Our trial greenhouse sets plug seedlings by hand into long beds, and it's backbreaking and uneven. I'd like our own workshop to build a planting robot that runs on its own track along the path beside a bed, picks good seedlings out of a tray, leaves the yellow ones and plants two rows. We'd build two a year. The path is 700 mm wide and level with the soil, and the robot and its track have to fit it, though it may hang over the bed. The rows are 460 and 600 mm from the path's middle and 5 m long, with a pair of plants every 300 mm. A pair every 30 seconds is fine. Pipes hang low, so keep it under 1 m. Two people carry it from path to path: 25 kg at most without the track.

The trays are 540 x 280 mm with 72 round cells, 6 by 12 at 44 mm pitch. A plug is 40 mm deep, 34 across the top and 24 at the foot. With leaves it stands up to 130 mm, weighs up to 50 g wet, and its stem is 2.5 to 4 mm. The plug's top should end level with the soil, within 10 mm, and I want to be able to set it 20 mm deeper. The beds are loose and freshly raked.

Nothing may trail behind it. It runs on 24 V for an hour, and there's 5.5 bar shop air at the head of each path. People work alongside, so one button must stop everything, and releasing it mustn't start anything. Aim for 7,000 euros in parts and outside work, track included. We have saws, a lathe, a small mill, TIG and an electronics bench, and firms nearby for castings, plastics, sheet metal, gears, timber, coating and circuit boards.

# The design

**Planting from beside the bed**

The robot stands on a 700 mm path and plants up to 600 mm from its middle. A gantry over the bed would carry the cones evenly, but it needs a second rail in the soil. I keep both rails on the path, 530 mm apart, and hang the tools out on booms.

Each plug drops through a funnel into a closed cone of two jaws. The cone dips, opens in the soil and rises. An open dibber followed by a separate drop would need two strokes and would let loose soil fall back. An air cylinder of 16 mm bore at 0.35 MPa pushes 201 mm² x 0.35 = 70 N, and the cone's weight makes it about 76 N. The jaws part in one direction only. A round cone with a 3 mm tip would press with 0.12 MPa at 40 mm deep, but a plug's 24 mm foot would catch in its hole some 7 mm down. So the cone is flattened to an edge 29 mm wide, and at the soil it is 39 mm wide and 29 mm thick. It presses with 76 N / 1010 mm² = 0.075 MPa. That is meant for a raked bed, not firm ground.

This push governs the chassis. I expect a 22 kg robot, 216 N. To be safe I take its centre at the middle of the track, though the booms draw it toward the bed. About the far wheels it then resists with 216 x 0.265 = 57 N m, while the outer cone lifts with 76 x 0.865 = 66 N m. So I don't rely on weight alone. Four acetal rollers run outside the rails, each with a flange in the rail's side slot, and the near pair can hold down the missing 16 N or so. The cones dip one after the other, because both together would nearly double the lift.

The rails are slotted 30 mm profile, which gives wheel path, roller slot and joints in one bought section. For the robot that profile is too heavy, at about 1 kg/m. Square tube of 19.05 x 1.6 mm in 6063-T6 weighs 0.30 kg/m, and nearly the whole frame is made of it. The upper boom carries the cones up to 300 mm beyond its post: 70 N x 300 mm = 21 N m, or 40 MPa at the bolt holes. It bends up to 4.3 mm there. I accept that for the mass, and come back to it below.

Such thin tube would dish under a bolt. Each bolt through it therefore gets a crush tube, which enters through one wall and bears on the other. Where the place of the cones or the camera depends on a joint, two spring pins keep it square.

**Seeing and picking**

A depth camera looks straight down on the tray. Its face is 460 mm above the tray's top and its middle 30 mm off the tray's, so the farther edge lies 33 degrees to one side. A lower camera would need a wider view, and the pipes limit how high it can go. The mast ends at 872 mm.

One picker serves both rows. Two would halve the picking time, but 30 seconds doesn't need that and the budget doesn't like it. The picker traverses 395 mm on a belt, lifts on a screw, swings, and runs its gripper head 210 mm along an arm. With the arm straight it reaches 45 of the 72 cells, and it swings for the rest.

An arm that also reached the outer cone would have to be 355 mm long from its swing axis, even with the traverse at its near end. Mine reaches 284. So the picker hands each plug to a clamp on a second, belt-driven carriage, and this feed takes both plugs out over the funnels together. I allow 1.5 kg on its boom, 230 mm beyond the support, which makes it sag about 0.5 mm at the outer clamp.

The axes need little:
- **Traverse and feed:** a 0.4 N m stepper, run at 1 A of its 1.2 A, on a pulley of 9.55 mm pitch radius gives 35 N at standstill. Getting 2 kg to 0.3 m/s in 0.15 s takes 4 N.
- **Lift:** I allow 2 kg, so 20 N on a lead of 8 mm is 0.025 N m. The screw runs back by itself, so the motor has a 0.25 N m brake that closes without power.
- **Swing:** the servo is rated at 2 N m and the arm needs about 0.5. Two bearings 16 mm apart carry the tipping load, and the servo floats on grommets so that it gives torque only.
- **Reach:** 1 N m on a 9 mm pinion radius is 111 N, far more than the head needs.
- **Grip:** 0.26 N m shared by two fingers, 52 mm from pivot to pad, gives 2.5 N a pad. With rubber at a friction of 0.5 that holds 2.5 N against a plug's 0.5 N. The fingertips are cranked 26 mm forward so that the leaves pass in front of the head.
- **Jaws:** 55 N at the rod, 21 mm from the hinge, gives 12 N at a tip 97.5 mm below it. Spread over the face in the soil, 34 x 40 mm, that is 0.011 MPa to part the bed, to be tested.
- **Travel:** starting and rolling take some 17 N, and the tyres grip to about 86 N. One geared motor could drive that. I use four, each with its wheel on its own shaft, which saves axles, bearings and belts and makes all corners alike. They are dearer than one.

**Air, power and the stop**

An onboard compressor would cost mass, battery and money. Shop air is at the path's head, so four 2 L aluminium bottles hold 8 L at 5.5 bar. PET bottles would save 2.1 kg, but they age, and one could burst beside people. The aluminium ones are rated for 10 bar. Down to 3.6 bar, where a pressure switch halts planting, they give 8 x 1.9 = 15 L of free air. At an estimated 0.7 L a pair that is 21 pairs, and a row needs 17. A relief valve opens at 6 bar.

A 24 V, 6 Ah battery sits on the side away from the booms. It feeds two power relays in series that hold themselves in, with their coils wired through the stop button. If a single relay welded, only the controller's software would still halt the drives. Each of the two has a guided contact that blocks the reset if its relay has welded. Pressing the button drops the motors and valves, closes the lift brake and vents the air behind the regulator, while check valves hold raised cones up. Only a separate reset button pulls the relays in again.

Wires and tubes hang in free loops. Clips hold the wires at traverse, lift and feed, and the gripper head's leads run through an opening in the lift carriage. Cable chains would add mass to small axes.

**Making two**

At two a year no tool pays. The tubes are sawn and drilled, and plates are laser cut from 5052-H32, some of them bent. Funnels, jaws, clamp fingers and cases are sintered in PA12, which takes their hollows and ribs without moulds. The base is TIG welded in a jig from two bent hoops and straight tubes, since it has to keep the four wheels in line. The tower above it is bolted, so a bent tube can be replaced.

The base comes first, then tower, booms and guides. The feed carriage, lift and gripper head are built on the bench and hung on, and each belt follows its carriage. The guide posts go on with the robot already on its track, and the tray's pan after them. In use the tray slides in from the open side of its pan, behind a round gate, and the bottles unscrew. A perforated bar leans at the rear and carries nothing.

**Against the brief**

- Path: met by the frame, 632 mm over the rollers. The picker's arm misses it: swung out on the side away from the bed, with the traverse at that end, its tip would stand about 420 mm from the middle, and the path ends at 350. The joints allow that pose, so before release the software must get a limit on swing and traverse together.
- Height: met, 874 mm over the screw heads on the camera bar, against 1 m.
- Mass: 22 kg is a sum of estimates, 2.4 kg of it for the aluminium bottles, so the robot is to be weighed. Before the robot is lifted off its track, the four guide posts come off, two screws each.
- Rows: met by the layout, 460 and 600 mm, with 1.2 mm of side play each way at the rollers. Tyre slip can shift the 300 mm spacing, to be tested.
- Length: met, 5.69 m between the sensor stops for rows of 5 m.
- Tray: to be tested. For the far cells of the innermost row the arm has to go down first and swing in under the lift motor.
- Leaving the yellow ones: not shown. Camera and computer are drawn, but the software that tells yellow plants from good ones has still to be written and tried on mixed trays.
- Holding 50 g: met by the sum above. How hard a plug sticks in its cell, and the grip on 2.5 mm stems, are to be tested.
- Depth: to be tested. The jaws' width sets the hole's: 29 mm at the edge and 39 mm at the soil, against the plug's 24 and 34 mm. Whether 0.075 MPa takes them to the full depth is to be tested. At full push the roller play can raise the outer cone 3.3 mm and the boom 4.3 mm, 7.6 mm together. The depth stop moves in 10 mm steps and can take that back.
- 20 mm deeper: there is a hole for it, and the jaws are wider than the plug there too, but the cone then presses with only 0.05 MPa, to be tested.
- Pace: the moves add up to about 23 s a pair, to be tested.
- One hour at 24 V: six lithium cells of 3.7 V and 6 Ah hold 133 Wh, which lasts 1.3 h at 100 W, to be tested.
- Nothing trailing: met, as battery and air bottles ride on the robot.
- Stop: wired as asked, to be tested. If one relay welds, the other still cuts the power, and the next reset is blocked. The controller's software, told by the button's second contact, halts the drives as well.
- Cost: not costed. Parts, track and outside work have to be priced against the 7,000 euros before anything is ordered. One picker, stored shop air for a compressor, one tube size for most of the frame and no tooling serve it.

One more weak spot: a plug falls nearly 200 mm to the funnel's rim, and some 330 mm in all before the jaws catch it, and may crumble. Drops with wet plugs have to settle that before release; if they break, the clamps must let go lower down.

design.py (build123d, millimetres) builds the pieces and their assembly, and ends with product, the parts list, where each made piece names the folder of its shop programs. Its other words: bodies: what moves as one, the first standing still; joins: how the copies of a body hold; joints: a tree, each at 0 in the pose drawn; stops: copies that meet at the end of a range; loops: pins that close a linkage; couples: gears, screws, belts and cables; cables: drawn only; order: each copy with the way it comes from, and how far; show: about six seconds of the product at work; along: threaded on before the wire is fixed; beside: lies by the product; digs: goes into the ground; yearly: how many are made in a year; spec: the ratings, loads, sizes and flows of such a product; drives: what moves each axis; tools: tool points with their payload. Part 1 of 4:

FILE: design.py
"""Two-row seedling planter on a ladder track. x runs along the track, y away from the cones, z up from the soil."""

import math
from collections import defaultdict, namedtuple
from contextlib import contextmanager

from build123d import *


X, Y, Z, ORIGIN = Vector(1, 0, 0), Vector(0, 1, 0), Vector(0, 0, 1), Vector(0, 0, 0)
Screws = namedtuple("Screws", "head d length points way grip washers rivet", defaults=[0, (False, False), 0])  # points lie under the heads; a lock nut sits at grip, a rivet nut at rivet
Guide = namedtuple("Guide", "size plane holes")  # the plane lies in the first hole, its x along the rail
GuideSize = namedtuple("GuideSize", "width height pitch end seat block_width block_length block_height hole_x hole_y hole_depth")
Fold = namedtuple("Fold", "length width thickness flanges")  # outside sizes; flanges: {direction in degrees: height}


def grid(a, b):
    return [(i * a / 2, j * b / 2) for i in (-1, 1) for j in (-1, 1)]


def frame_of(line):
    """A tube's own coordinates: z along it from its first end."""
    way = (Vector(line[1]) - Vector(line[0])).normalized()
    return Plane(line[0], Y if abs(way.X) > 0.5 else X, way)


def onto(plane, points, height, head, d, length, grip=0):
    """Screws whose heads bear at that height over the plane, and point into it."""
    return Screws(head, d, length, [plane.from_local_coords((u, v, height)) for u, v in points], -plane.z_dir, grip)


def under(plane, points, height, head, d, length, grip=0):
    """The same from the other side."""
    return onto(plane, points, height, head, d, length, grip)._replace(way=plane.z_dir)


def washed(screws, head=False, nut=False):
    """The same with a heavy washer under each head or nut, on nylon and over slots."""
    t = WASHERS[round(screws.d)][2]
    return screws._replace(points=[p - screws.way * t * head for p in screws.points], grip=screws.grip and screws.grip + t * (head + nut), washers=(head, nut))


def riveted(screws):
    """The same into rivet nuts, which are set in the tube's near wall."""
    return screws._replace(grip=0, rivet=screws.grip)


def lap(at, out):
    """Two bolts on the diagonal where two tubes cross; at lies on the axis of the tube under the heads."""
    return onto(Plane(at, z_dir=out), LAP, HALF, "Flange", 4, 45, 2 * TUBE)


def pins(bolts):
    """Two spring pins on the other diagonal of a lap, which keep it square."""
    middle, (d, length) = (bolts.points[0] + bolts.points[1]) / 2, SPRING_PIN
    return Screws("Pin", d, length, [middle + bolts.way.cross(p - middle) - bolts.way * (length / 2 - TUBE) for p in bolts.points], bolts.way)


def rail_screws(guide, holes, length, grip=0):
    seat = guide.size.seat
    return onto(guide.plane, [(k * guide.size.pitch, 0) for k in holes], seat, "Cap", 3, length, grip and grip + seat)


def stop_screws(guide, length, grip=0):
    top = guide.size.height + STOP_ROOF
    return onto(guide.plane, [(0, 0), ((guide.holes - 1) * guide.size.pitch, 0)], top, "Button", 3, length, grip and grip + top)


def block_screws(guide, at, thickness, length):
    points = [(at + u, v) for u, v in grid(guide.size.hole_x, guide.size.hole_y)]
    return onto(guide.plane, points, guide.size.block_height + thickness, "Button", 3, length)


def ends(guide):
    """Where along its rail a block meets the two stops."""
    first = (STOP_LENGTH + guide.size.block_length) / 2
    return first, (guide.holes - 1) * guide.size.pitch - first


# ---- Stock and standard sizes
TUBE, WALL = 19.05, 1.6
HALF = TUBE / 2
THIN, SHEET, THICK = 1.52, 3.04, 4.76
LAP = [(-4.5, -4.5), (4.5, 4.5)]
SPRING_PIN = (3.5, 40)  # ISO 8752
CLEAR = {2: 2.4, 2.9: 3.4, 3: 3.4, 3.5: 3.5, 4: 4.5, 5: 5.5, 6: 6.6}
PITCH = {2: 0.4, 3: 0.5, 4: 0.7, 5: 0.8, 6: 1}
WASHERS = {3: (3.2, 9, 1), 4: (4.3, 12, 1.6)}  # DIN 7349
CRUSH = {3: (5, 0.8, 5.2), 4: (6.35, 0.9, 6.6), 5: (7.938, 1.2, 8.2)}  # outside, wall and hole of the crush tube round a bolt that goes through a tube
RIVET_NUT = {3: (5.1, 9), 4: (6.1, 10)}  # hole and length
FLANGES = {3: 8, 4: 9, 5: 11.8}  # of the nuts and heads that cover a crush tube's hole
PILOT = 2.3  # for 2.9 tapping screws
PORT, PORT_PITCH = 9.728, 0.907  # G1/8 ports take R1/8 fittings, which seal in the thread
MGN12 = GuideSize(12, 8, 25, 10, 3.5, 27, 45.4, 13, 20, 20, 3.5)
MGN9 = GuideSize(9, 6.5, 20, 7.5, 3, 20, 40, 10, 16, 15, 3)
STOP_LENGTH, STOP_ROOF = 10, 2
NEMA, NEMA_LENGTH, NEMA_PILOT, NEMA_HOLES = 42, 40, 22, grid(31, 31)  # NEMA 17
PULLEY_R, PULLEY_TURN, BELT_WIDTH, BELT_THICK, IDLER_WIDTH = 9.2, 60, 6, 1.1, 11  # 20 teeth of 3 mm; pulleys and belts are drawn smooth
GRAB_SLIT, GRAB_LIP = 3.3, 4.4  # from the belt's middle
BARB, GRAB_MOUTH = 0.3, 1.3  # the belt is pushed in edgewise, up a ramp from the mouth and past the barb
BELT_TOOTH, BELT_TEETH = 2, range(-12, 13, 3)  # where a grab takes the teeth of a 3M belt
SPACER_D, SPACER_BORE, SHORT_SPACER, LONG_SPACER = 7.8, 5.2, 5, 15
SERVO_MIDDLE, SERVO_EAR, SERVO_HORN = 10, 2.5, 16  # standard servo; heights from the top of its ears
SERVO_WINDOW = (40.6, 20.6)
GROMMET_D, GROMMET_LIP, EAR_HOLE = 7.5, 1.5, 4.2
SERVO_HOLES = [(SERVO_MIDDLE + u, v) for u, v in grid(49, 10)]
HORN_HOLES = [(-7, 0), (7, 0)]
MODULE, TEETH = 1, 18
GEAR_R = MODULE * TEETH / 2

# ---- Track
PROFILE, GAUGE, RAIL_LENGTH, RAILS, TRACK_END = 30, 530, 2100, 3, 880
SLOT = [(4.1, 15), (4.1, 12.8), (8.25, 12.8), (8.25, 10.8), (3.6, 6)]  # half of a slot 8 for M6 nuts
SLOT_NUT = [(7.7, 12.8), (7.7, 11), (4.5, 7.6)]
PROFILE_BORE, PROFILE_VOID, PROFILE_VOIDS = 6.8, 3.6, grid(23.2, 23.2)
RAIL_Y = GAUGE / 2
TRACK_START = TRACK_END - RAILS * RAIL_LENGTH
RUNG_X = [TRACK_END - PROFILE / 2, -60, -1590, -2590, -3590, -4750, TRACK_START + PROFILE / 2]
BRACKET_LEG, BRACKET_WALL, BRACKET_HOLE = 28, 4, 18
JOINER_LENGTH, JOINER_HOLES = 100, (-30, 30)
BUFFER_D, BUFFER_LENGTH, BUFFER_STUD = 20, 20, 13  # rubber end buffers on brackets behind the far rail
BUFFER_X = (TRACK_START + PROFILE, TRACK_END - PROFILE)

# ---- Chassis
HOOP, HOOP_R, BASE_TOP, BEARER_Y = 300, 85, 130, 205
BASE_Z, BASE_UNDER = BASE_TOP - HALF, BASE_TOP - TUBE
FRONT_X, REAR_X, REST_X = -115, 40, 150  # ties between the bearers
WHEEL_X, WHEEL_D, WHEEL_WIDTH, HUB_D, BOSS_D, BOSS_LENGTH, AXLE_D = 140, 76, 24, 66, 22, 10, 10
AXLE_Z, TYRE_BORE = PROFILE + WHEEL_D / 2, HUB_D + 0.1
MOTOR_Y, HUB_Y = 237, RAIL_Y - WHEEL_WIDTH / 2 - BOSS_LENGTH
MOTOR_HOLES = [(17.5 * math.cos(math.radians(a)), 17.5 * math.sin(math.radians(a))) for a in range(45, 360, 90)]
MOTOR_FOLD = Fold(50, 44, SHEET, {90: 67})
MOTOR_FACE = Plane((0, MOTOR_Y, AXLE_Z), X, Y)
MOTOR_BRACKET = Plane((0, MOTOR_Y + SHEET - MOTOR_FOLD.width / 2, BASE_UNDER), -X, -Z)
MOTOR_SCREWS = onto(MOTOR_FACE, MOTOR_HOLES, SHEET, "Button", 4, 10)
BRACKET_BOLTS = onto(Plane.XY, [(-9, BEARER_Y), (9, BEARER_Y)], BASE_TOP, "Flange", 4, 30, TUBE + SHEET)
CORNERS = [Pos(x, 0, 0) * Rot(0, 0, turn) for turn in (180, 0) for x in (WHEEL_X, -WHEEL_X)]
GUIDE_X, ROLLER_Y, ROLLER_Z = 204, 296, 6
ROLLER_D, ROLLER_HEIGHT, ROLLER_BORE, FLANGE_D, FLANGE_Z = 29.6, 15, 13, 40, (7, 11)  # 1.2 off the rail; the flange has 2.1 each way in its slot
SMALL_BEARING, ROLLER_SEAT, ROLLER_SEAT_D = (5, 16, 5), 11.5, 15.95  # a 625, pressed in under the lip that carries weight and hold-down
POST_FOOT = ROLLER_Z + ROLLER_SEAT + SHORT_SPACER
POST_SCREWS = onto(Plane.XY, [(-5, HOOP), (5, HOOP)], BASE_TOP, "Flange", 4, 30)
LIMIT, LIMIT_THICK, LIMIT_GAP = Plane((HALF - GUIDE_X, HOOP, 45), Y, X), 10, 2  # the travel's limit sensor looks down into the far rail's top slot
LIMIT_HOLES = [(-5, 0), (5, 0)]
LIMIT_SCREWS = onto(LIMIT, LIMIT_HOLES, LIMIT_THICK, "Button", 3, 16)
POST_THREADS = [*(((p.X, 0, BASE_UNDER - POST_FOOT), -Z, 4, 13) for p in POST_SCREWS.points), ((0, ROLLER_Y - HOOP, 0), Z, 5, 12),
                *(((HALF, u, LIMIT.origin.Z - POST_FOOT), -X, 3, 8) for u, _ in LIMIT_HOLES)]
ROLLER_SCREW = under(Plane.XY, [(0, ROLLER_Y)], ROLLER_Z + ROLLER_SEAT - SMALL_BEARING[2], "Cap", 5, 20)
GUIDE_POSTS = [Pos(x, 0, 0) * Rot(0, 0, turn) for turn in (180, 0) for x in (GUIDE_X, -GUIDE_X)]
OVERRUN = GUIDE_X + FLANGE_D / 2 + BUFFER_LENGTH
TRAVEL, BRAKING = (BUFFER_X[0] + OVERRUN, BUFFER_X[1] - OVERRUN), 30  # the sensor meets a steel bar in the slot that far before each buffer
FLAG_X = [end + LIMIT.origin.X + LIMIT_THICK / 2 + side * (JOINER_LENGTH / 2 - BRAKING) for side, end in zip((-1, 1), TRAVEL)]
STUB_WIDTH, STUBS = 2 * TUBE, [((HOOP - HOOP_R, y, BASE_Z - TUBE), (HOOP + HALF, y, BASE_Z - TUBE)) for y in (-BEARER_Y, BEARER_Y)]

# ---- Tower; a tube is given by the two ends of its axis
TOWER_TOP, MAST_TOP, MAST_Y, REAR_POST_Y = 535, 872, -20, (-160, 20)
TOP_Z, BEAM_Z, BOOM_Z, FEED_Z, RACK_Z = TOWER_TOP - HALF, 492, 445, 380, 271
BEAM_X, BOOM_X, FEED_X, VALVE_X = FRONT_X - TUBE, FRONT_X + TUBE, REAR_X - TUBE, REAR_X + TUBE
CONE_X, CONE_Y = -40, (-600, -460)
ROWS_Y = sum(CONE_Y) / 2
RACK_Y, RACK_END, LEG_Y = (TUBE - HOOP, BEARER_Y - TUBE), -511, (-110, -35)
NEAR_BEARER = ((HALF - HOOP, -BEARER_Y, BASE_Z), (HOOP - HALF, -BEARER_Y, BASE_Z))
FAR_BEARER = ((HALF - HOOP, BEARER_Y, BASE_Z), (HOOP - HALF, BEARER_Y, BASE_Z))
FRONT_TIE, MIDDLE_TIE, REAR_TIE = (((x, HALF - BEARER_Y, BASE_Z), (x, BEARER_Y - HALF, BASE_Z)) for x in (FRONT_X, REAR_X, REST_X))
OUTRIGGERS = [((x, HALF - HOOP, BASE_Z), (x, -BEARER_Y - HALF, BASE_Z)) for x in (FRONT_X, REAR_X)]  # under the two posts that carry the booms
NEAR_POST = ((FRONT_X, -HOOP, BASE_TOP), (FRONT_X, -HOOP, TOWER_TOP))
FAR_POST = ((FRONT_X, BEARER_Y, BASE_TOP), (FRONT_X, BEARER_Y, TOWER_TOP))
CORNER_POST = ((REAR_X, -HOOP, BASE_TOP), (REAR_X, -HOOP, TOWER_TOP))
MIDDLE_POST, REAR_POST = (((REAR_X, y, BASE_TOP), (REAR_X, y, TOWER_TOP)) for y in REAR_POST_Y)
SIDE_BAR = ((FRONT_X - HALF, TUBE - HOOP, TOP_Z), (REAR_X + HALF, TUBE - HOOP, TOP_Z))
VALVE_BAR = ((VALVE_X, -HOOP - HALF, TOP_Z), (VALVE_X, REAR_POST_Y[1] + HALF, TOP_Z))
BEAM = ((BEAM_X, -HOOP - HALF, BEAM_Z), (BEAM_X, BEARER_Y + HALF, BEAM_Z))
BOOM = ((BOOM_X, -632, BOOM_Z), (BOOM_X, BEARER_Y + HALF, BOOM_Z))
FEED_BOOM = ((FEED_X, -625, FEED_Z), (FEED_X, 88, FEED_Z))
UPRIGHTS = [((FRONT_X, y, 16), (FRONT_X, y, BOOM_Z + HALF)) for y in CONE_Y]
MAST = ((FRONT_X, MAST_Y, BOOM_Z - HALF), (FRONT_X, MAST_Y, MAST_TOP))
CAMERA_BAR = ((-385, MAST_Y - TUBE, MAST_TOP - HALF), (FRONT_X + HALF, MAST_Y - TUBE, MAST_TOP - HALF))
RACK_ARMS = [((RACK_END, y, RACK_Z), (FRONT_X + HALF, y, RACK_Z)) for y in RACK_Y]
RACK_TIE = ((-HOOP, RACK_Y[0] - HALF, RACK_Z - TUBE), (-HOOP, RACK_Y[1] + HALF, RACK_Z - TUBE))
RACK_LEGS = [((TUBE - HOOP, y, BASE_UNDER), (TUBE - HOOP, y, RACK_Z - HALF)) for y in LEG_Y]
GUSSET, GUSSET_HOLES = [(-33, -9), (33, -9), (33, 9), (9, 54), (-9, 54), (-33, 9)], [(-25, 0), (25, 0), (0, 22), (0, 45)]
GUSSETS = [Plane((FRONT_X, -HOOP - HALF, BASE_Z), X, -Y), Plane((FRONT_X, BEARER_Y + HALF, BASE_Z), -X, Y), Plane((REAR_X, -HOOP - HALF, BASE_Z), X, -Y),
           *(Plane((REAR_X + HALF, y, BASE_Z), Y, X) for y in REAR_POST_Y)]
GUSSET_BOLTS = [onto(plane, GUSSET_HOLES, SHEET, "Button", 4, 30, TUBE + SHEET) for plane in GUSSETS]
SIDE_BOLTS = [lap((FRONT_X, -HOOP, TOP_Z), -Y), lap((REAR_X, -HOOP, TOP_Z), -Y)._replace(points=[Vector(REAR_X + u, -HOOP - HALF, TOP_Z + 4) for u in (-4.7, 4.7)])]
VALVE_BAR_BOLTS = onto(Plane.YZ, [(y, TOP_Z - 3) for y in (-HOOP, *REAR_POST_Y)], VALVE_X + HALF, "Flange", 4, 45, 2 * TUBE)
BEAM_BOLTS = [lap((BEAM_X, y, BEAM_Z), -X) for y in (-HOOP, BEARER_Y)]
BOOM_BOLTS = [lap((BOOM_X, y, BOOM_Z), X) for y in (-HOOP, BEARER_Y, MAST_Y, *CONE_Y)]
FEED_BOLTS = lap((FEED_X, REAR_POST_Y[1], FEED_Z), -X)
CAMERA_BAR_BOLTS = lap((FRONT_X, MAST_Y - TUBE, MAST_TOP - HALF), -Y)
BOOM_PINS, MAST_PINS, CAMERA_BAR_PINS = pins(BOOM_BOLTS[0]), pins(BOOM_BOLTS[2]), pins(CAMERA_BAR_BOLTS)  # where the cones' and the camera's places depend on a lap
UPRIGHT_PINS = [pins(bolts) for bolts in BOOM_BOLTS[3:]]
SPARE_HOLES = [(220 + u, v) for u, v in grid(21, 10)]  # in the camera bar, from its free end
RACK_BOLTS = [lap((FRONT_X, y, RACK_Z), -Y) for y in (-HOOP, RACK_Y[1])]
RACK_TIE_BOLTS = riveted(onto(Plane.XY, [(-HOOP, RACK_Y[0] - 3.5), (-HOOP, RACK_Y[1] + 3.5)], RACK_Z + HALF + THIN, "Cap", 4, 30, TUBE + THIN))
LEG_BOLTS = [lap((-HOOP, y, z), -X) for y in LEG_Y for z in (BASE_Z, RACK_Z - TUBE)]
SLEEVE_AT, SLEEVE_HALF, SLEEVE_Z = Vector(REAR_X, -HOOP, FEED_Z), 15.5, (-36, 23)
SLEEVE_BOLTS = washed(onto(Plane(SLEEVE_AT, X, -Y), [(0, -28), (0, 16)], SLEEVE_HALF, "Button", 4, 40, 2 * SLEEVE_HALF), head=True, nut=True)
TONGUE_BOLTS = riveted(washed(onto(Plane(SLEEVE_AT, X, Z), [(-TUBE, -21), (-TUBE, 21)], SLEEVE_Z[1], "Button", 4, 25, SLEEVE_Z[1] - HALF), head=True))
CAMERA_MOUNT, CAMERA_DROP, MOUNT_FOOT = Plane((-368, MAST_Y - TUBE, MAST_TOP - TUBE), X, Z), 44, 3.5
MOUNT_BOLTS = washed(onto(CAMERA_MOUNT, [(-10, 0), (24, 0)], TUBE, "Flange", 4, 30, TUBE + MOUNT_FOOT), nut=True)
CAMERA_SCREWS = onto(CAMERA_MOUNT, [(0, -22.5), (0, 22.5)], 5 - CAMERA_DROP, "Button", 3, 8)

# ---- Tray rack
TRAY_X, TRAY_Y, TRAY, CELLS, CELL_PITCH, TRAY_WALL = -370, -69.5, (280, 540, 42), (6, 12), 44, 0.8
PLUG_TOP, PLUG_FOOT, PLUG_HEIGHT = 34, 24, 40  # a plug fills its round cell, and fits clamp and funnel however the swing has turned it
PAN = Plane((TRAY_X + 2, TRAY_Y, RACK_Z + HALF), X, Z)
PAN_FOLD = Fold(284, 546, THIN, {0: 44, 90: 52, 270: 52})  # for a 540 x 280 plug tray
PAN_BOLTS = riveted(onto(Plane.XY, [(TRAY_X - 2 * CELL_PITCH, y) for y in RACK_Y], RACK_Z + HALF + THIN, "Button", 4, 12, THIN))
GATE_D, GATE_THROW, GATE_LEAN, PLUG_RIM = 124, 52, 40, 2
GATE = Plane((RACK_END - PLUG_RIM, RACK_Y[0], RACK_Z), Z, -X).rotated((-GATE_LEAN, 0, 0))
GROWN, YOUNG, STEM, STEM_GRIP = 130, 96, 4, 53  # heights are over the plug's foot
GREEN_CELLS, YOUNG_CELLS = [(2, 7), (5, 1), (5, 3), (5, 4), (5, 8), (4, 2), (4, 5), (4, 9), (3, 3), (3, 4)], [(1, 5), (0, 9)]
YELLOW_CELLS = [(5, 5), (4, 7), (3, 0), (3, 2), (1, 2), (0, 7)]
PLANTED, PLANTED_SIDE = [(345, -622), (355, -482)], 30

# ---- The leaning perforated bar (tray rest) and its strip stand fixed and carry nothing
REST_LEAN, REST_LENGTH, REST_DEPTH, REST_PITCH, REST_HOLE, STRIP_START = 30, 562, 31.75, 12.5, 6.5, 87
REST = Plane((REST_X, -20, BASE_TOP), X, Z).rotated((-REST_LEAN, 0, 0))
REST_FOOT = Plane((REST_X - HALF, REST.origin.Y, BASE_TOP), -Y, -X)
REST_FOOT_HOLES = [(-50, -HALF), (20, -HALF), *((-s * math.sin(math.radians(REST_LEAN)), s * math.cos(math.radians(REST_LEAN))) for s in (28, 70))]
REST_BOLTS = onto(REST_FOOT, REST_FOOT_HOLES, THICK, "Button", 4, 30, TUBE + THICK)
STRIP = Plane(REST.from_local_coords((0, -REST_DEPTH / 2, STRIP_START)), REST.z_dir, -REST.y_dir)
STRIP_HOLES = [((2 * k + 1) * REST_PITCH, 0) for k in range(19)]
STRIP_BOLTS = riveted(onto(STRIP, STRIP_HOLES[::9], SHEET, "Cap", 3, 12, SHEET))

# ---- Picker: traverse and lift
TRAVERSE_GUIDE = Guide(MGN12, Plane((BEAM_X - HALF, MAST_Y - 250, BEAM_Z), Y, -X), 19)
TRAVERSE_Y, LIFT_RAIL_Y, SCREW_X, SCREW_Y, LIFT_MOTOR_Z = 7, 28, -185, 70, 634
TRAVERSE_AT = TRAVERSE_Y - TRAVERSE_GUIDE.plane.origin.Y
TRAVERSE_RAIL_SCREWS = rail_screws(TRAVERSE_GUIDE, (3, 7, 15), 30, TUBE)
MAST_SCREW = rail_screws(TRAVERSE_GUIDE, (10,), 50, 2 * TUBE)
TRAVERSE_STOP_SCREWS = stop_screws(TRAVERSE_GUIDE, 35, TUBE)
TRAVERSE_PLATE = Plane((BEAM_X - HALF - MGN12.block_height, TRAVERSE_Y, BEAM_Z), -Y, -X)
TRAVERSE_BLOCK_SCREWS = block_screws(TRAVERSE_GUIDE, TRAVERSE_AT, THICK, 8)
TRAVERSE_BELT_Z, TRAVERSE_SPAN = 467, 558
TRAVERSE_IDLER = Plane((FRONT_X - HALF, -HOOP, TRAVERSE_BELT_Z), Y, -X)
TRAVERSE_BELT = TRAVERSE_IDLER.offset(LONG_SPACER + IDLER_WIDTH / 2)
TRAVERSE_IDLER_BOLT = onto(TRAVERSE_IDLER, [(0, 0)], LONG_SPACER + IDLER_WIDTH, "Cap", 5, 55, LONG_SPACER + IDLER_WIDTH + TUBE)
TRAVERSE_MOTOR = Plane(TRAVERSE_IDLER.origin + Y * TRAVERSE_SPAN, Y, -X)
TRAVERSE_MOTOR_BOLTS = onto(Plane((FRONT_X - HALF, BEARER_Y, TRAVERSE_BELT_Z + 2), Y, -X), LAP, SHEET, "Button", 4, 30, TUBE + SHEET)
GRAB_HOLES, GRAB_LENGTH, TENSION = [(-10, 8), (10, 8)], 30, 4  # a belt is tensioned by its motor's slots
TRAVERSE_GRAB = Plane((TRAVERSE_PLATE.origin.X, TRAVERSE_Y, TRAVERSE_BELT_Z - PULLEY_R - BELT_THICK / 2), Y, X)
TRAVERSE_GRAB_SCREWS = under(TRAVERSE_GRAB, GRAB_HOLES, -THICK, "Tapping", 2.9, 13)
LIFT_GUIDE = Guide(MGN12, Plane((TRAVERSE_PLATE.origin.X - THICK, LIFT_RAIL_Y, 316), Z, -X), 13)
LIFT_AT = ends(LIFT_GUIDE)[1] - 10
LIFT_RAIL_SCREWS = rail_screws(LIFT_GUIDE, (2, 4, 6, 9), 8)
LIFT_STOP_SCREWS = stop_screws(LIFT_GUIDE, 16)
LIFT_FOLD = Fold(54, 46, SHEET, {0: 36})
LIFT_BRACKET = Plane((TRAVERSE_PLATE.origin.X + SHEET - LIFT_FOLD.length / 2, SCREW_Y, LIFT_MOTOR_Z), X, -Z)
LIFT_BRACKET_SCREWS = onto(Plane.YZ, [(SCREW_Y + y, LIFT_MOTOR_Z - 26) for y in (-13, 13)], TRAVERSE_PLATE.origin.X + SHEET, "Button", 4, 8)
LIFT_MOTOR, LEAD, SCREW_D, SCREW_LENGTH = Plane((SCREW_X, SCREW_Y, LIFT_MOTOR_Z), Y, -Z), 8, 8, 300
LIFT_MOTOR_LENGTH, BRAKE_D, BRAKE_LENGTH = 34, 38, 22  # the screw runs back by itself, so a spring brake holds it whenever the power is off
TIE_HOLES = [(-42, -52), (-42, 20)]  # in the traverse plate, for the lift's leads

# ---- Picker: swing, reach and gripper
SWING = Plane((-209, -38, 562), X, Z)  # on the swing axis, under the lift carriage
CARRIAGE_BACK, CARRIAGE_HEIGHT, CARRIAGE_FLOOR, NUT_SHELF = 8, 32, 14, 20
CABLE_WAY, CABLE_WAY_D = (23, 38), 12
LIFT_BLOCK_SCREWS = washed(block_screws(LIFT_GUIDE, LIFT_AT, CARRIAGE_BACK, 12), head=True)
LEAD_NUT, NUT_HOLES = Plane((SCREW_X, SCREW_Y, SWING.origin.Z + NUT_SHELF), Y, Z), [(-8, 0), (8, 0)]
NUT_SCREWS = onto(LEAD_NUT, NUT_HOLES, CARRIAGE_HEIGHT - NUT_SHELF, "Button", 3, 16)
SWING_SERVO = Plane(SWING.origin, Y, Z)
# The bearings locate the spindle and the spindle centres the horn; the servo floats on its grommets, and gives torque only
SWING_SERVO_SCREWS = under(SWING_SERVO, SERVO_HOLES, -SERVO_EAR - GROMMET_LIP, "Tapping", 2.9, 13)
SWING_BEARING, SWING_SEAT, SWING_SEAT_D, BEARING_GAP = (25, 37, 7), 17, 36.98, 9  # two 6805 in an N7 seat, spaced apart
SWING_SEATS = (SWING_SEAT, SWING_SEAT + SWING_BEARING[2] + BEARING_GAP)
INNER_SPACER, OUTER_SPACER = (25.1, 28), (33, 36.85)
HOUSING_D, HOUSING_LIP, HOUSING_SPIGOT, HOUSING_TOP, HOUSING_CIRCLE = 50, 33, (37, 2), SWING_SEATS[1] + SWING_BEARING[2], 21.5
HOUSING_HOLES = [(HOUSING_CIRCLE * math.cos(math.radians(a)), HOUSING_CIRCLE * math.sin(math.radians(a))) for a in (30, 150, 210, 330)]
HOUSING_SUNK = 4.5
HOUSING_SCREWS = washed(under(SWING, HOUSING_HOLES, HOUSING_SUNK, "Cap", 3, 20), head=True)
KEEPERS = [(0, -HOUSING_CIRCLE), (0, HOUSING_CIRCLE)]  # their washers lap the upper bearing's outer ring
KEEPER_SCREWS = washed(onto(SWING, KEEPERS, HOUSING_TOP, "Button", 3, 8), head=True)
HOUSING_THREADS = [*(((u, v, CARRIAGE_FLOOR), Z, 3, 11) for u, v in HOUSING_HOLES), *(((u, v, HOUSING_TOP), -Z, 3, 8.5) for u, v in KEEPERS)]
SPINDLE_D, SPINDLE_SHOULDER, SPINDLE_FLANGE, SPINDLE_TOP = 25.01, (28, 4.5), 42, 52  # k5
HORN_PILOT, SPINDLE_FOOT = 20.1, SERVO_HORN - 2
SPINDLE_SCREWS = onto(SWING_SERVO, HORN_HOLES, SPINDLE_TOP, "Cap", 3, 40)
COLUMN_HOLES = [(-17, 0), (17, 0)]
COLUMN_SCREWS = washed(onto(SWING_SERVO, COLUMN_HOLES, SPINDLE_TOP + 6, "Cap", 3, 12), head=True)
ARM_TUBE, ARM_Z, REACH, HEAD_OUT, RACK = 15.875, 712, 279, 230, 10
ARM_HALF, COLUMN_ROOF = ARM_TUBE / 2, 6.5
ARM_AXIS = Plane((SWING.origin.X, SWING.origin.Y, ARM_Z), X, Z)
ARM = (ARM_AXIS.origin - X * (REACH + 33), ARM_AXIS.origin + X * 24)
ARM_BOLTS = washed(onto(ARM_AXIS, [(-4, 0), (11, 0)], ARM_HALF, "Flange", 4, 30, ARM_TUBE + COLUMN_ROOF), nut=True)
TOOTHED_RACK_HOLES = [(-REACH - 18, 0), (229 - REACH, 0)]  # rack and pinion
TOOTHED_RACK_BOLTS = riveted(onto(ARM_AXIS, TOOTHED_RACK_HOLES, ARM_HALF + RACK, "Button", 3, 20, RACK))
REACH_AT = (STOP_LENGTH + MGN9.block_length) / 2 + REACH - HEAD_OUT
REACH_GUIDE = Guide(MGN9, Plane(ARM_AXIS.origin - X * (HEAD_OUT + REACH_AT) - Y * ARM_HALF, X, -Y), 14)
REACH_RAIL_SCREWS = rail_screws(REACH_GUIDE, (5, 9), 25, ARM_TUBE)
REACH_STOP_SCREWS = stop_screws(REACH_GUIDE, 30, ARM_TUBE)
HEAD_SCREWS = block_screws(REACH_GUIDE, REACH_AT, SHEET, 6)
HEAD = Plane(ARM_AXIS.origin - X * HEAD_OUT - Y * (ARM_HALF + MGN9.block_height), X, -Y)
PINION_RISE, FINGER_DROP = ARM_HALF + RACK - MODULE + GEAR_R, 90
REACH_MOTOR = Plane(HEAD.from_local_coords((0, PINION_RISE, SHEET)), Z, Y)
REACH_MOTOR_HOLES = [(9.5 * math.cos(math.radians(a)), 9.5 * math.sin(math.radians(a))) for a in (0, 120, 240)]
REACH_MOTOR_SCREWS = onto(REACH_MOTOR, REACH_MOTOR_HOLES, SHEET, "Button", 3, 8)
GUARD_HALF = 17
GUARD_SCREWS = onto(HEAD, [(u, PINION_RISE + 12.5) for u in (-12.5, 12.5)], SHEET, "Tapping", 2.9, 9.5)
GRIP_SERVO, MICRO_MIDDLE = Plane(HEAD.from_local_coords((GEAR_R, -FINGER_DROP, 0)), Z, -Y), 5.5
MICRO_HOLES = [(MICRO_MIDDLE - 14, 0), (MICRO_MIDDLE + 14, 0)]
GRIP_SERVO_SCREWS = under(GRIP_SERVO, MICRO_HOLES, -2, "Cap", 2, 5)
FINGER_LENGTH, FINGER_THICK, FINGER_OUT, FINGER_OPEN = 60, 6, 9, 20
FINGER_CRANK = 26  # the tips stand forward, so that the crown passes in front of gears and head
PAD, PAD_WIDTH, PAD_GROOVE = (14, 2), 5, 1.5  # two strips on each tip; the stem lies in the groove between them
PAD_DROP = FINGER_LENGTH - 1 - PAD[0] / 2
SHIELD_D, SHIELD = 24, (FINGER_THICK + 0.5, FINGER_THICK + 2)  # on the driven finger, over the mesh
MICRO_HUB, MICRO_ARM, MICRO_HORN_HOLES = 7, (5, 14, 2.5), [(0, 0), (0, -9)]  # the servo's own arm horn lies in a pocket of that finger
MICRO_SPLINE = (4.8, FINGER_OUT + 1.7)  # drawn smooth in shaft and horn
FINGER_BORE = 5  # of the idle finger, reamed H7
BUSH_D, BUSH_FOOT, BUSH_BORE = FINGER_BORE - 0.05, 7.8, 3.1
BUSH_STEP, BUSH_LENGTH = FINGER_OUT - SHEET - 0.2, FINGER_OUT - SHEET + FINGER_THICK + 0.2
FINGER_BOLT = onto(HEAD, [(-GEAR_R, -FINGER_DROP)], SHEET + BUSH_LENGTH + 0.5, "Button", 3, 16)

# ---- Feed
FEED_GUIDE = Guide(MGN12, Plane((FEED_X - HALF, -560, FEED_Z), Y, -X), 23)
FEED_IN = 15  # how far the clamps stand short of the funnels
FEED_AT = ends(FEED_GUIDE)[0] + FEED_IN
FEED_RAIL_SCREWS = rail_screws(FEED_GUIDE, (4, 8, 13, 18), 30, TUBE)
FEED_STOP_SCREWS = stop_screws(FEED_GUIDE, 35, TUBE)
FEED_BLOCK_SCREWS = block_screws(FEED_GUIDE, FEED_AT, SHEET, 6)
FEED_PLATE = Plane((FEED_X - HALF - MGN12.block_height, ROWS_Y + FEED_IN, FEED_Z), -Y, -X)
FEED_SPAN, FEED_OFFSET = 754.5, 3
FEED_IDLER = Plane((FEED_X - FEED_OFFSET, -640, FEED_Z - HALF), Y, -Z)
FEED_BELT = FEED_IDLER.offset(SHEET + SHORT_SPACER + IDLER_WIDTH / 2)
FEED_IDLER_BOLT = onto(FEED_BELT, [(0, 0)], IDLER_WIDTH / 2, "Cap", 5, 50, IDLER_WIDTH + SHORT_SPACER + TUBE + 2 * SHEET)
CHEEK_BOLTS = under(FEED_IDLER, [(23, FEED_OFFSET), (41, FEED_OFFSET)], -TUBE - SHEET, "Button", 4, 35, TUBE + 2 * SHEET)
FEED_MOTOR = Plane(FEED_IDLER.origin + Y * FEED_SPAN, Y, -Z)
FEED_MOTOR_BOLTS = onto(FEED_MOTOR, [(-58, FEED_OFFSET), (-36, FEED_OFFSET)], SHEET, "Button", 4, 30, TUBE + SHEET)
FEED_GRAB = Plane((FEED_PLATE.origin.X, FEED_PLATE.origin.Y, FEED_BELT.origin.Z), -Y, X)
FEED_GRAB_SCREWS = under(FEED_GRAB, GRAB_HOLES, -SHEET, "Tapping", 2.9, 13)
CLAMP_Z, CLAMP_PIVOT, CLAMP_GAP, CLAMP_HEIGHT, CLAMP_WIDTH = 328, 30, 30, 94, 26
CLAMP_REACH = FEED_PLATE.origin.X - CONE_X + CLAMP_WIDTH / 2
CLAMP_SEAT = CLAMP_HEIGHT - 2 - PLUG_HEIGHT  # the plug's foot; finger and anvil are hollowed to its cone
CLAMPS = [Plane((FEED_PLATE.origin.X, y + FEED_IN, CLAMP_Z), -Y, -X) for y in CONE_Y]
CLAMP_SERVOS = [Plane(clamp.origin - Y * CLAMP_PIVOT, Y, -X) for clamp in CLAMPS]
CLAMP_SERVO_SCREWS = [under(servo, SERVO_HOLES, -SERVO_EAR, "Button", 3, 6) for servo in CLAMP_SERVOS]
ANVIL_FOOT, FINGER_HUB = 5, 4.5
ANVIL_SCREWS = [onto(clamp, [(-31, -7), (-31, 15)], SHEET + ANVIL_FOOT, "Button", 3, 8) for clamp in CLAMPS]

# ---- Planting units, about the cone's axis
UNITS = [Pos(CONE_X, y, 0) for y in CONE_Y]
RIM_R, RIM_FLAT, RIM_Z, THROAT_R, THROAT_Z, FUNNEL_WALL, FUNNEL_FOOT = 42, 38.5, 183, 28, 163, 2.5, 104
# The jaws are turned, wider than a plug at every depth, and flattened to a broad edge; each shape has its hollow
JAW, JAW_HOLLOW = [(0, 10), (14.4, 10), (23, 77), (31, 81), (31, 103), (0, 103)], [(0, 12), (12.6, 12), (20.8, 78), (28.5, 93), (28.5, 104), (0, 104)]
JAW_BLADE = [(-1, 5), (1.5, 5), (1.5, 10), (19.5, 66), (28, 78), (40, 80), (40, 110), (-1, 110)]
BLADE_HOLLOW = [(-1, 14), (0, 14), (17.6, 68), (24, 78), (40, 80), (40, 110), (-1, 110)]
JAW_RELIEF = [(0, 81), (11, 103), (0, 103)]  # the open jaws leave the plant a way out 31 wide, up to their top
HINGE_Y, HINGE_Z, JAW_ROD_Y, JAW_STROKE, CHEEK, LEVER = 33, 107.5, 54, 10, (4, 8), 9  # each jaw opens 27 degrees
EYE_Z, EYE_HEIGHT = HINGE_Z - JAW_STROKE / 2, 7
JAW_ANGLE = 2 * math.degrees(math.atan(JAW_STROKE / 2 / (JAW_ROD_Y - HINGE_Y)))
PIN_D, PIN_HOLE, PIN_HEAD, PIN_GROOVE, PIN_PLAY = 2.95, 3.3, (5.5, 1.5), (2.3, 0.7), 0.3
YOKE_TOP, COMPACT, COMPACT_HEIGHT, WING = 123, 29, 32, 4
YOKES = [Plane(Z * (YOKE_TOP - THICK), X, Z), Plane(Z * YOKE_TOP, X, -Z)]  # the second is turned over
COMPACT_HOLES = [(-10, 10), (10, -10)]
COMPACT_SCREWS = onto(Plane.XY, [(u, y + v) for y in (-JAW_ROD_Y, JAW_ROD_Y) for u, v in COMPACT_HOLES], YOKE_TOP + COMPACT_HEIGHT + WING, "Cap", 3, 40)
COMPACT_PORTS = (8, 23)
DIP_GUIDE = Guide(MGN12, Plane((FRONT_X + HALF - CONE_X, 0, 28), Z, X), 6)
SLIDER = (15.875, 46, 31.75)
SLIDER_X = DIP_GUIDE.plane.origin.X + MGN12.block_height + SLIDER[0] / 2
DIP_AT = YOKE_TOP + SLIDER[2] / 2 - DIP_GUIDE.plane.origin.Z
DIP_RAIL_SCREWS = rail_screws(DIP_GUIDE, (0, 3, 5), 30, TUBE)
SLIDER_SCREWS = washed(block_screws(DIP_GUIDE, DIP_AT, SLIDER[0], 20), head=True)
YOKE_SCREWS = onto(Plane.XY, [(SLIDER_X, -17), (SLIDER_X, 17)], YOKE_TOP + SLIDER[2], "Button", 4, 40)
CROSS_PLATE = Plane((FRONT_X + HALF, ROWS_Y, 196), Y, X)
CROSS_BOLTS = onto(CROSS_PLATE, grid(CONE_Y[1] - CONE_Y[0], 40), SHEET, "Button", 4, 30, TUBE + SHEET)
DIP_BODY, DIP_FOOT, DIP_STROKE, DIP_HOLES, DIP_PORTS = (24, 30, 120), 134, 90, [(-11.5, 62), (11.5, 50)], [(-8, 10), (8, 108)]
DIP_X = FRONT_X + HALF + SHEET + DIP_BODY[0] / 2
DIP_CYLINDERS = [Vector(DIP_X, ROWS_Y + side * (DIP_BODY[1] + 1) / 2, DIP_FOOT) for side in (-1, 1)]
DIP_SCREWS = [onto(Plane(at, Y, X), DIP_HOLES, DIP_BODY[0] / 2, "Button", 3, 35, DIP_BODY[0] + SHEET) for at in DIP_CYLINDERS]
# A pinned collar on each upright stops the yoke. In the top hole the cone goes 40 deep, which sets a plug level with the soil; in the last, 80
DIP_SET, DEPTH_HOLES, DEPTH_HOLE_D, DEPTH_HALF, DEPTH_NOSE, DEPTH_PAD = 50, (80, 70, 60, 50, 40), 3.1, 13.5, 29.5, (10, 3)
DEPTH_STOP = Pos(FRONT_X - CONE_X, 0, DEPTH_HOLES[0])
DEPTH_TOP = YOKE_TOP - THICK - DIP_SET - DEPTH_PAD[1] - DEPTH_HOLES[0]
DEPTH_RELIEF = 2  # under the guide block, which stays clear while the pad gives
REED_Y, REED_Z = -8, (95, 117)  # a reed switch on each cylinder's back tells that its cone is up

# ---- Air
BOTTLE_X, BOTTLE_Y, BOTTLE_R, BOTTLE_WALL, BOTTLE_Z = 230, (-190, -78, 78, 190), 54, 2, (66, 320)  # heights over the stem's collar; the supply tube passes under the bodies
NECK_D, NECK_PITCH, NECK_LENGTH, NECK_BORE, NECK_COLLAR = 20.955, 1.814, 12, 14, (28, 8)  # G1/2 stem
SHELF = Plane((BOTTLE_X, 0, BASE_TOP), X, Z)
SHELF_BOLTS = riveted(onto(SHELF, grid(38, 2 * BEARER_Y), THICK, "Button", 4, 16, THICK))
ADAPTER_D, ADAPTER_HEIGHT, ADAPTER_FLOOR, ADAPTER_PORT, ADAPTER_BORE, SEAL = 36, 43, 29, 20, 6, (27, 21, 2)
NECK_SEAT = ADAPTER_HEIGHT + 0.85 * SEAL[2]
ADAPTER_SCREWS, ADAPTER_THREAD = under(SHELF, [(0, y) for y in BOTTLE_Y], 0, "Button", 5, 12), (5, 9)
FITTING_LENGTH, ELBOW_RISE, ELBOW_REACH = 17, 11, 16
# The store is filled at a block on the first adapter, which also carries its gauge, relief valve and pressure switch
AIR_BLOCK, BLOCK_SIDE, BLOCK_LENGTH = Plane(SHELF.origin + (-ADAPTER_D / 2, BOTTLE_Y[0], THICK + ADAPTER_PORT), X, Z), 18, 52
FILL_PORT, GAUGE_PORT = (Plane(AIR_BLOCK.origin + (x, -BLOCK_SIDE / 2, 0), X, -Y) for x in (-11, -36))
RELIEF_PORT, SWITCH_PORT = Plane(AIR_BLOCK.origin + (-23, 0, BLOCK_SIDE / 2), X, Z), Plane(AIR_BLOCK.origin - X * BLOCK_LENGTH, Y, -X)
BLOCK_PORTS = {"Fill valve": FILL_PORT, "Store gauge": GAUGE_PORT, "Relief valve": RELIEF_PORT, "Pressure switch": SWITCH_PORT}
SUPPLY_BEND = Vector(294, -98, 226)
SHUT_OFF, SUPPLY_UNION = Plane(SUPPLY_BEND, (-0.2, 0, 1), (1, 0.7, 0.2)).offset(-50), Plane(SUPPLY_BEND, X, (0, 1, 1)).offset(54)
DIP_UNIONS = {0: Plane((-15, -298, 601), z_dir=(-0.5, -1, -0.1)), 3: Plane((-3, -328, 613), z_dir=(-0.3, -1, -0.2))}  # by the tube that each lies in
MANIFOLD, VALVES, VALVE_PITCH = Plane((VALVE_X, -118, TOWER_TOP), X, Z), 5, 22
MANIFOLD_HALF, VALVE_FACE, VALVE_PORTS = 60, 36, [(-5.5, 22), (5.5, 38)]
VALVE_AT = [MANIFOLD.origin + Y * (k - (VALVES - 1) / 2) * VALVE_PITCH for k in range(VALVES)]
MANIFOLD_BOLTS = riveted(onto(MANIFOLD, [(0, -67), (0, 67)], 4, "Button", 4, 16, 4))
REGULATOR = Plane((VALVE_X + HALF, -21, TOP_Z), X, Z)
REGULATOR_BOLTS = riveted(onto(Plane(REGULATOR.origin, Y, X), [(-23, 0), (23, 0)], 2, "Button", 4, 12, 2))
REGULATOR_HALF, SUPPLY_Z = 18, 550
INLET = Plane((VALVE_X - HALF, VALVE_AT[-1].Y, SUPPLY_Z), Z, -X)
REGULATOR_OUT = Plane((REGULATOR.origin.X + 2, REGULATOR.origin.Y, SUPPLY_Z), Z, -X)
REGULATOR_IN = Plane((REGULATOR.origin.X + 28, REGULATOR.origin.Y + REGULATOR_HALF, SUPPLY_Z), Z, Y)
SPLITTERS, SPLITTER_LENGTH, SPLITTER_LEG = [Vector(x, y, 568) for x in (118, 104) for y in (-236, -261)], 34, 6
# The dip tubes arch over the seedlings' way with their throttles, and come down beside it at the upper boom
THROTTLES = [Vector(-96, -409, 524), Vector(-83, -416, 529), Vector(-55, -396, 548), Vector(-42, -404, 553)]
THROTTLE_WAY, TUBE_BEND = -Y.rotate(Axis.X, 32).rotate(Axis.Z, -30), 18

# ---- Electrics
PANEL = Plane((REAR_X + HALF, -148, 416), Y, X)
PANEL_BOLTS = riveted(onto(Plane.YZ, [(y, z) for y in (-HOOP, REAR_POST_Y[1]) for z in (456, 486)], REAR_X + HALF + SHEET, "Button", 4, 12, SHEET))
RESET_AT, RESET_D = (150, 70), 7
CASE, CASE_WALL, LID = PANEL.offset(SHEET), 2.4, 3
CASE_SIZE, BOARD, BOARD_RISE, BOARD_HOLES = (124, 100, 38), (104, 90, 1.6), 9, grid(96, 82)
SOCKETS = {"valves": (47, 28), "lift motor": (47, 11.5), "lift sensor": (47, -1), "swing": (47, -10.5), "grip": (47, -20), "traverse motor": (47, -30.5),
           "clamp 1": (-36, -40), "clamp 2": (-25, -40), "servo supply": (-11, -38), "supply": (4, -39), "feed motor": (21, -40), "traverse sensor": (34, -40),
           "usb": (-48, 20), "stop": (-47, 5.5), "cones": (-47, -4.5), "feed sensor": (-47, -15), "travel sensor": (-47, -24.5), "pressure": (-47, -33)}
CASE_SCREWS = onto(CASE, [(-40, 0), (40, 0)], CASE_WALL, "Button", 3, 6)
BOARD_SCREWS = onto(CASE, BOARD_HOLES, BOARD_RISE + BOARD[2], "Tapping", 2.9, 9.5)
CASE_LID_SCREWS = onto(CASE, grid(CASE_SIZE[0] - 8, CASE_SIZE[1] - 8), CASE_SIZE[2] + LID, "Tapping", 2.9, 9.5)
COMPUTER, COMPUTER_SIZE = Plane(CASE.origin + Z * 72, Y, X), (106, 36, 40)
STOP_BOX, STOP_BOX_SIZE, BUTTON_Y, BUTTON_HOLE = Plane((40, -262, TOWER_TOP), X, Z), (58, 86, 77), 20, 22.4
STOP_BOX_BOLTS = riveted(onto(STOP_BOX, [(TUBE, -16), (TUBE, 24)], CASE_WALL, "Button", 4, 12, CASE_WALL))
STOP_LID_SCREWS = onto(STOP_BOX, grid(STOP_BOX_SIZE[0] - 8, STOP_BOX_SIZE[1] - 8), STOP_BOX_SIZE[2] + LID, "Tapping", 2.9, 9.5)
DECK = Plane(((FRONT_X + REAR_X) / 2, 0, BASE_TOP), X, Z)  # the deck and what stands on it
DECK_TOP = DECK.offset(SHEET)
DECK_BOLTS = riveted(onto(Plane.XY, [(x, y) for x in (FRONT_X, REAR_X) for y in (-115, 85)], BASE_TOP + SHEET, "Button", 4, 12, SHEET))
BATTERY, BATTERY_SIZE, STRAP = Plane(DECK_TOP.origin + Y * 138, X, Z), (150, 60, 62), 3
STRAP_SCREWS = onto(BATTERY, grid(124, BATTERY_SIZE[1] + 18), STRAP, "Button", 3, 6)
EAR, EAR_THICK = 5, 2  # mounting ears of the bought electric units
DRIVER_SIZE, RELAY_SIZE, CONVERTER_SIZE, HUB_SIZE = (26, 49, 12), (30, 36, 28), (56, 42, 22), (36, 40, 16)
DRIVERS = [Plane(DECK_TOP.from_local_coords(at), Y, Z) for at in ((36, -114), (-36, -114), (36, -58), (-36, -58), (-36, -2))]
RELAY, SECOND_RELAY, CONVERTER, POWER_HUB = (Plane(DECK_TOP.from_local_coords(at), way, Z) for at, way in (((35, 58), X), ((0, -166), X), ((-32, 58), X), ((36, -5), Y)))
SENSORS = [Plane((BEAM_X, 165, BEAM_Z + HALF), -X, Z), Plane((FEED_X, -540, FEED_Z + HALF), -X, Z), Plane((LIFT_GUIDE.plane.origin.X, 54, 592), -Y, -X)]
SENSOR_SCREWS = [*(riveted(onto(at, [(0, 0)], 6, "Button", 3, 16, 6)) for at in SENSORS[:2]), onto(SENSORS[2], [(0, 0)], 6, "Button", 3, 10)]
# A P-clip holds each end of every hanging loop; its plane lies under its screw, x toward its eye
CLIP_EYE, CLIP_R, CLIP_TAB = 10, 5.5, 2
BOOM_CLIPS = [Plane((BOOM_X - HALF, MAST_Y + side * 32, BOOM_Z), Y * -side, -X) for side in (-1, 1)]
PLATE_CLIPS = [Plane((TRAVERSE_PLATE.origin.X, 30 + side * 8, 380), Y * side, X) for side in (-1, 1)]
LIFT_CLIP = Plane((LIFT_GUIDE.plane.origin.X, -5, BEAM_Z), -Y, -X)
POST_CLIP, FEED_CLIP = Plane((REAR_X - HALF, -HOOP, 270), Y, -X), Plane((FEED_PLATE.origin.X, -525, 319), -Y, X)


def clip_screws(*clips):
    return [onto(clip, [(0, 0)], CLIP_TAB, "Tapping", 2.9, 6.5) for clip in clips]


def ear_screws(plane, size):
    return onto(plane, [(-size[0] / 2 - EAR, 0), (size[0] / 2 + EAR, 0)], EAR_THICK, "Button", 3, 6)


DECK_UNITS = [*(("Motor driver", at, DRIVER_SIZE) for at in DRIVERS), ("Power relay", RELAY, RELAY_SIZE), ("Power relay", SECOND_RELAY, RELAY_SIZE), ("Converter", CONVERTER, CONVERTER_SIZE), ("Power hub", POWER_HUB, HUB_SIZE)]

# ---- Every hollow section that bolts cross: its own coordinates, the side that they cross and its length
STRAIGHT = HOOP - HOOP_R
HOOP_SIDES = [*(((-STRAIGHT, y, BASE_Z), (STRAIGHT, y, BASE_Z)) for y in (-HOOP, HOOP)), ((-HOOP, -STRAIGHT, BASE_Z), (-HOOP, STRAIGHT, BASE_Z))]
SQUARE_TUBES = [*HOOP_SIDES, NEAR_BEARER, FAR_BEARER, FRONT_TIE, MIDDLE_TIE, REAR_TIE, NEAR_POST, FAR_POST, CORNER_POST, MIDDLE_POST, REAR_POST, SIDE_BAR, VALVE_BAR,
                BEAM, BOOM, FEED_BOOM, *UPRIGHTS, MAST, CAMERA_BAR, *RACK_ARMS, RACK_TIE, *RACK_LEGS]
HOLLOWS = [*((frame_of(line), TUBE, math.dist(*line)) for line in SQUARE_TUBES), (frame_of(ARM), ARM_TUBE, math.dist(*ARM)), (REST, TUBE, REST_LENGTH)]
CRUSH_NAMES = {TUBE: "Crush tube", ARM_TUBE: "Short crush tube"}


# ======== Features that many pieces share
CUT, FOOT = Mode.SUBTRACT, (Align.CENTER, Align.CENTER, Align.MIN)


def block(x0, x1, y0, y1, z0, z1, mode=Mode.ADD):
    with Locations(((x0 + x1) / 2, (y0 + y1) / 2, (z0 + z1) / 2)):
        Box(abs(x1 - x0), abs(y1 - y0), abs(z1 - z0), mode=mode)


def rod(at, way, d, length, mode=Mode.ADD):
    with Locations(Plane(at, z_dir=way).location):
        Cylinder(d / 2, length, align=FOOT, mode=mode)


def disc(d, z0, z1, mode=Mode.ADD, at=((0, 0),)):
    with Locations(*[(u, v, z0) for u, v in at]):
        Cylinder(d / 2, z1 - z0, align=FOOT, mode=mode)


def outline(points, radius=0):
    if sum(a[0] * b[1] - b[0] * a[1] for a, b in zip(points, [*points[1:], points[0]])) < 0:
        points = points[::-1]
    with BuildSketch() as sketch:
        Polygon(*points, align=None)
        if radius:
            fillet(sketch.vertices(), radius)
    return sketch.sketch


def rectangle(x0, x1, y0, y1, radius=0):
    return outline([(x0, y0), (x1, y0), (x1, y1), (x0, y1)], radius)


def pad(sketch, start, end, plane=Plane.XY, mode=Mode.ADD):
    extrude(plane.offset(start) * sketch, end - start, dir=plane.z_dir, mode=mode)


def slab(length, width, z0, z1, radius=0, mode=Mode.ADD):
    pad(rectangle(-length / 2, length / 2, -width / 2, width / 2, radius), z0, z1, mode=mode)


def turned(points, mode=Mode.ADD, plane=Plane.XY):
    """A half section of (radius, height) points, revolved."""
    revolve(plane * (Plane.XZ * outline(points)), Axis(plane.origin, plane.z_dir), mode=mode)


def moved(screws, by):
    turn = Location((0, 0, 0), tuple(by.orientation))
    return screws._replace(points=[(by * Pos(p)).position for p in screws.points], way=(turn * Pos(screws.way)).position)

def drill(frame, *sets, tapped=False):
    """Holes for these screws in a piece whose own coordinates are frame: clearance, or the thread that they go into."""
    for screws in sets:
        own = moved(screws, frame.location.inverse())
        d = CLEAR[own.d] if not tapped else PILOT if own.head == "Tapping" else own.d
        with Locations(*[Plane(p, z_dir=own.way).location for p in own.points]):
            Cylinder(d / 2, own.length + 1.5, align=FOOT, mode=CUT)


def blind_thread(at, way, d, depth):
    core, end = (d - PITCH[d]) / 2, depth + 3 * PITCH[d]
    turned([(0, 0), (d / 2, 0), (d / 2, depth), (core, depth), (core, end), (0, end + 0.6 * core)], CUT, Plane(at, z_dir=way))


def crossings(screws):
    """Where these bolts pass a tube: the mouth in the wall that isn't clamped, facing out, and the tube's depth there."""
    for frame, depth, length in HOLLOWS if screws.head != "Pin" else ():
        for p in screws.points if abs(screws.way.dot(frame.z_dir)) < 0.01 else ():
            along = (frame.origin - p).dot(screws.way)
            middle = p + screws.way * along
            own = frame.to_local_coords(middle)
            if 0 < along < (screws.rivet or screws.length) and 0 < own.Z < length and math.hypot(own.X, own.Y) < HALF - WALL:
                out = screws.way if along > (screws.grip or screws.length) / 2 + 0.1 else -screws.way
                yield Plane(middle + out * depth / 2, z_dir=out), depth


def rivet_seats(screws):
    return [Plane(p + screws.way * screws.rivet, z_dir=-screws.way) for p in screws.points if screws.rivet]


def bolt_holes(frame, *sets):
    """A crush tube goes in through one wall and bears on the other; a rivet nut or a tapping screw takes one wall only."""
    for screws in sets:
        drill(frame, screws._replace(length=screws.rivet or screws.length), tapped=screws.head == "Tapping")
        mouths = [(mouth, CRUSH[screws.d][2]) for mouth, _ in crossings(screws)] + [(seat, RIVET_NUT[screws.d][0]) for seat in rivet_seats(screws)]
        for mouth, d in mouths:
            with Locations(frame.location.inverse() * mouth.offset(-WALL).location):
                Cylinder(d / 2, WALL, align=FOOT, mode=CUT)


def tube(line, *sets, side=TUBE):
    with BuildPart() as part:
        with BuildSketch():
            Rectangle(side, side)
            Rectangle(side - 2 * WALL, side - 2 * WALL, mode=CUT)
        extrude(amount=math.dist(*line))
        bolt_holes(frame_of(line), *sets)
    return part.part


def folded(fold):
    """A sheet on z = 0 with flanges bent up, at an inside radius of 1.25 thicknesses."""
    t, outer = fold.thickness, 2.25 * fold.thickness
    flat = {a: (fold.width if a % 180 else fold.length) / 2 - outer * (a in fold.flanges) for a in (0, 90, 180, 270)}
    block(-flat[180], flat[0], -flat[270], flat[90], 0, t)
    for a, height in fold.flanges.items():
        with BuildSketch() as section:
            with Locations((flat[a], outer)):
                Circle(outer)
                Circle(outer - t, mode=CUT)
                Rectangle(outer, outer, align=(Align.MIN, Align.MAX), mode=Mode.INTERSECT)
            with Locations((flat[a] + outer, outer)):
                Rectangle(t, height - outer, align=(Align.MAX, Align.MIN))
        pad(section.sketch, -flat[(a + 90) % 360], flat[(a + 270) % 360], Plane.XZ.rotated((0, 0, a)))


def gear(turn=0, teeth=range(TEETH)):
    """The root circle and these involute teeth, 20 degrees, with 0.15 of backlash; tooth 0 points at turn."""
    base, root, tip = GEAR_R * math.cos(math.radians(20)), GEAR_R - 1.25 * MODULE, GEAR_R + MODULE

    def flank(r, side):
        involute = [math.tan(a) - a for a in (math.radians(20), math.acos(min(base / r, 1)))]
        angle = side * ((math.pi * MODULE / 2 - 0.15) / (2 * GEAR_R) + involute[0] - involute[1])
        return r * math.cos(angle), r * math.sin(angle)

    with BuildSketch() as tooth:
        with BuildLine():
            Polyline(flank(base, 1), flank(root - 0.5, 1), flank(root - 0.5, -1), flank(base, -1))
            for side in (-1, 1):
                ThreePointArc(flank(base, side), flank(GEAR_R + 0.2, side), flank(tip, side))
            Line(flank(tip, -1), flank(tip, 1))
        make_face()
    with BuildSketch() as wheel:
        Circle(root)
        with Locations(*[Rot(0, 0, turn + 360 * k / TEETH) for k in teeth]):
            add(tooth.sketch)
    return wheel.sketch


def stepper_slots():
    """NEMA 17 face, slotted to tension the belt."""
    with BuildSketch() as slots:
        SlotCenterToCenter(TENSION, NEMA_PILOT + 0.6)
        with Locations(*NEMA_HOLES):
            SlotCenterToCenter(TENSION, CLEAR[3])
    pad(slots.sketch, 0, SHEET, mode=CUT)


def everywhere(screws, places):
    return [moved(screws, at) for at in places]


# ======== Track
def profile_outline():
    side = [(PROFILE / 2 - 1, PROFILE / 2), *SLOT]
    side += [(-u, v) for u, v in reversed(side)]
    return [(u * c - v * s, u * s + v * c) for c, s in ((1, 0), (0, 1), (-1, 0), (0, -1)) for u, v in side]


def slotted_profile(length):
    with BuildPart() as part:
        pad(outline(profile_outline()), 0, length)
        disc(PROFILE_BORE, 0, length, CUT)
        disc(PROFILE_VOID, 0, length, CUT, PROFILE_VOIDS)
    return part.part


def make_rail():
    return slotted_profile(RAIL_LENGTH)


def make_rung():
    return slotted_profile(GAUGE - PROFILE)


def make_corner_bracket():
    leg, wall = BRACKET_LEG, BRACKET_WALL
    with BuildPart() as part:
        pad(outline([(0, 0), (leg, 0), (leg, wall), (wall, leg), (0, leg)]), -14, 14)
        block(wall, leg, wall, leg, -11.5, 11.5, CUT)
        rod((BRACKET_HOLE, 0, 0), Y, CLEAR[6], wall, CUT)
        rod((0, BRACKET_HOLE, 0), X, CLEAR[6], wall, CUT)
    return part.part


def make_hammer_nut():
    with BuildPart() as part:
        turned([(3, 14.4), (3.9, 14.4), (3.9, SLOT_NUT[0][1]), *SLOT_NUT, (3, SLOT_NUT[-1][1])])
        block(-3.95, 3.95, -10, 10, 0, PROFILE / 2, Mode.INTERSECT)
    return part.part


def make_rail_joiner():
    with BuildPart() as part:
        pad(outline(SLOT_NUT + [(-u, v) for u, v in reversed(SLOT_NUT)]), -JOINER_LENGTH / 2, JOINER_LENGTH / 2, Plane.YZ)
        slab(JOINER_LENGTH, 8, SLOT_NUT[0][1], 14.4)
        disc(6, 0, PROFILE / 2, CUT, [(x, 0) for x in JOINER_HOLES])
    return part.part


def make_end_buffer():
    r = BUFFER_D / 2
    with BuildPart() as part:
        turned([(0, -BUFFER_STUD), (3, -BUFFER_STUD), (3, 0), (r, 0), (r, BUFFER_LENGTH - 1), (r - 1, BUFFER_LENGTH), (0, BUFFER_LENGTH)])
    return part.part


# ======== Chassis
def hoop(frame, *sets):
    with BuildPart() as part:
        with BuildLine() as path:
            Line((0, -HOOP), (STRAIGHT, -HOOP))
            RadiusArc((STRAIGHT, -HOOP), (HOOP, -STRAIGHT), -HOOP_R)
            Line((HOOP, -STRAIGHT), (HOOP, STRAIGHT))
            RadiusArc((HOOP, STRAIGHT), (STRAIGHT, HOOP), -HOOP_R)
            Line((STRAIGHT, HOOP), (0, HOOP))
        with BuildSketch(Plane((0, -HOOP, 0), Y, X)):
            Rectangle(TUBE, TUBE)
            Rectangle(TUBE - 2 * WALL, TUBE - 2 * WALL, mode=CUT)
        sweep(path=path.line)
        bolt_holes(frame, *sets, *everywhere(POST_SCREWS, GUIDE_POSTS))
    return part.part


def make_front_hoop():
    return hoop(Plane(Z * BASE_Z, -X, Z), GUSSET_BOLTS[0], *LEG_BOLTS)


def make_rear_hoop():
    return hoop(Plane(Z * BASE_Z, X, Z), GUSSET_BOLTS[2])


def make_near_bearer():
    return tube(NEAR_BEARER, *everywhere(BRACKET_BOLTS, CORNERS[:2]), SHELF_BOLTS)
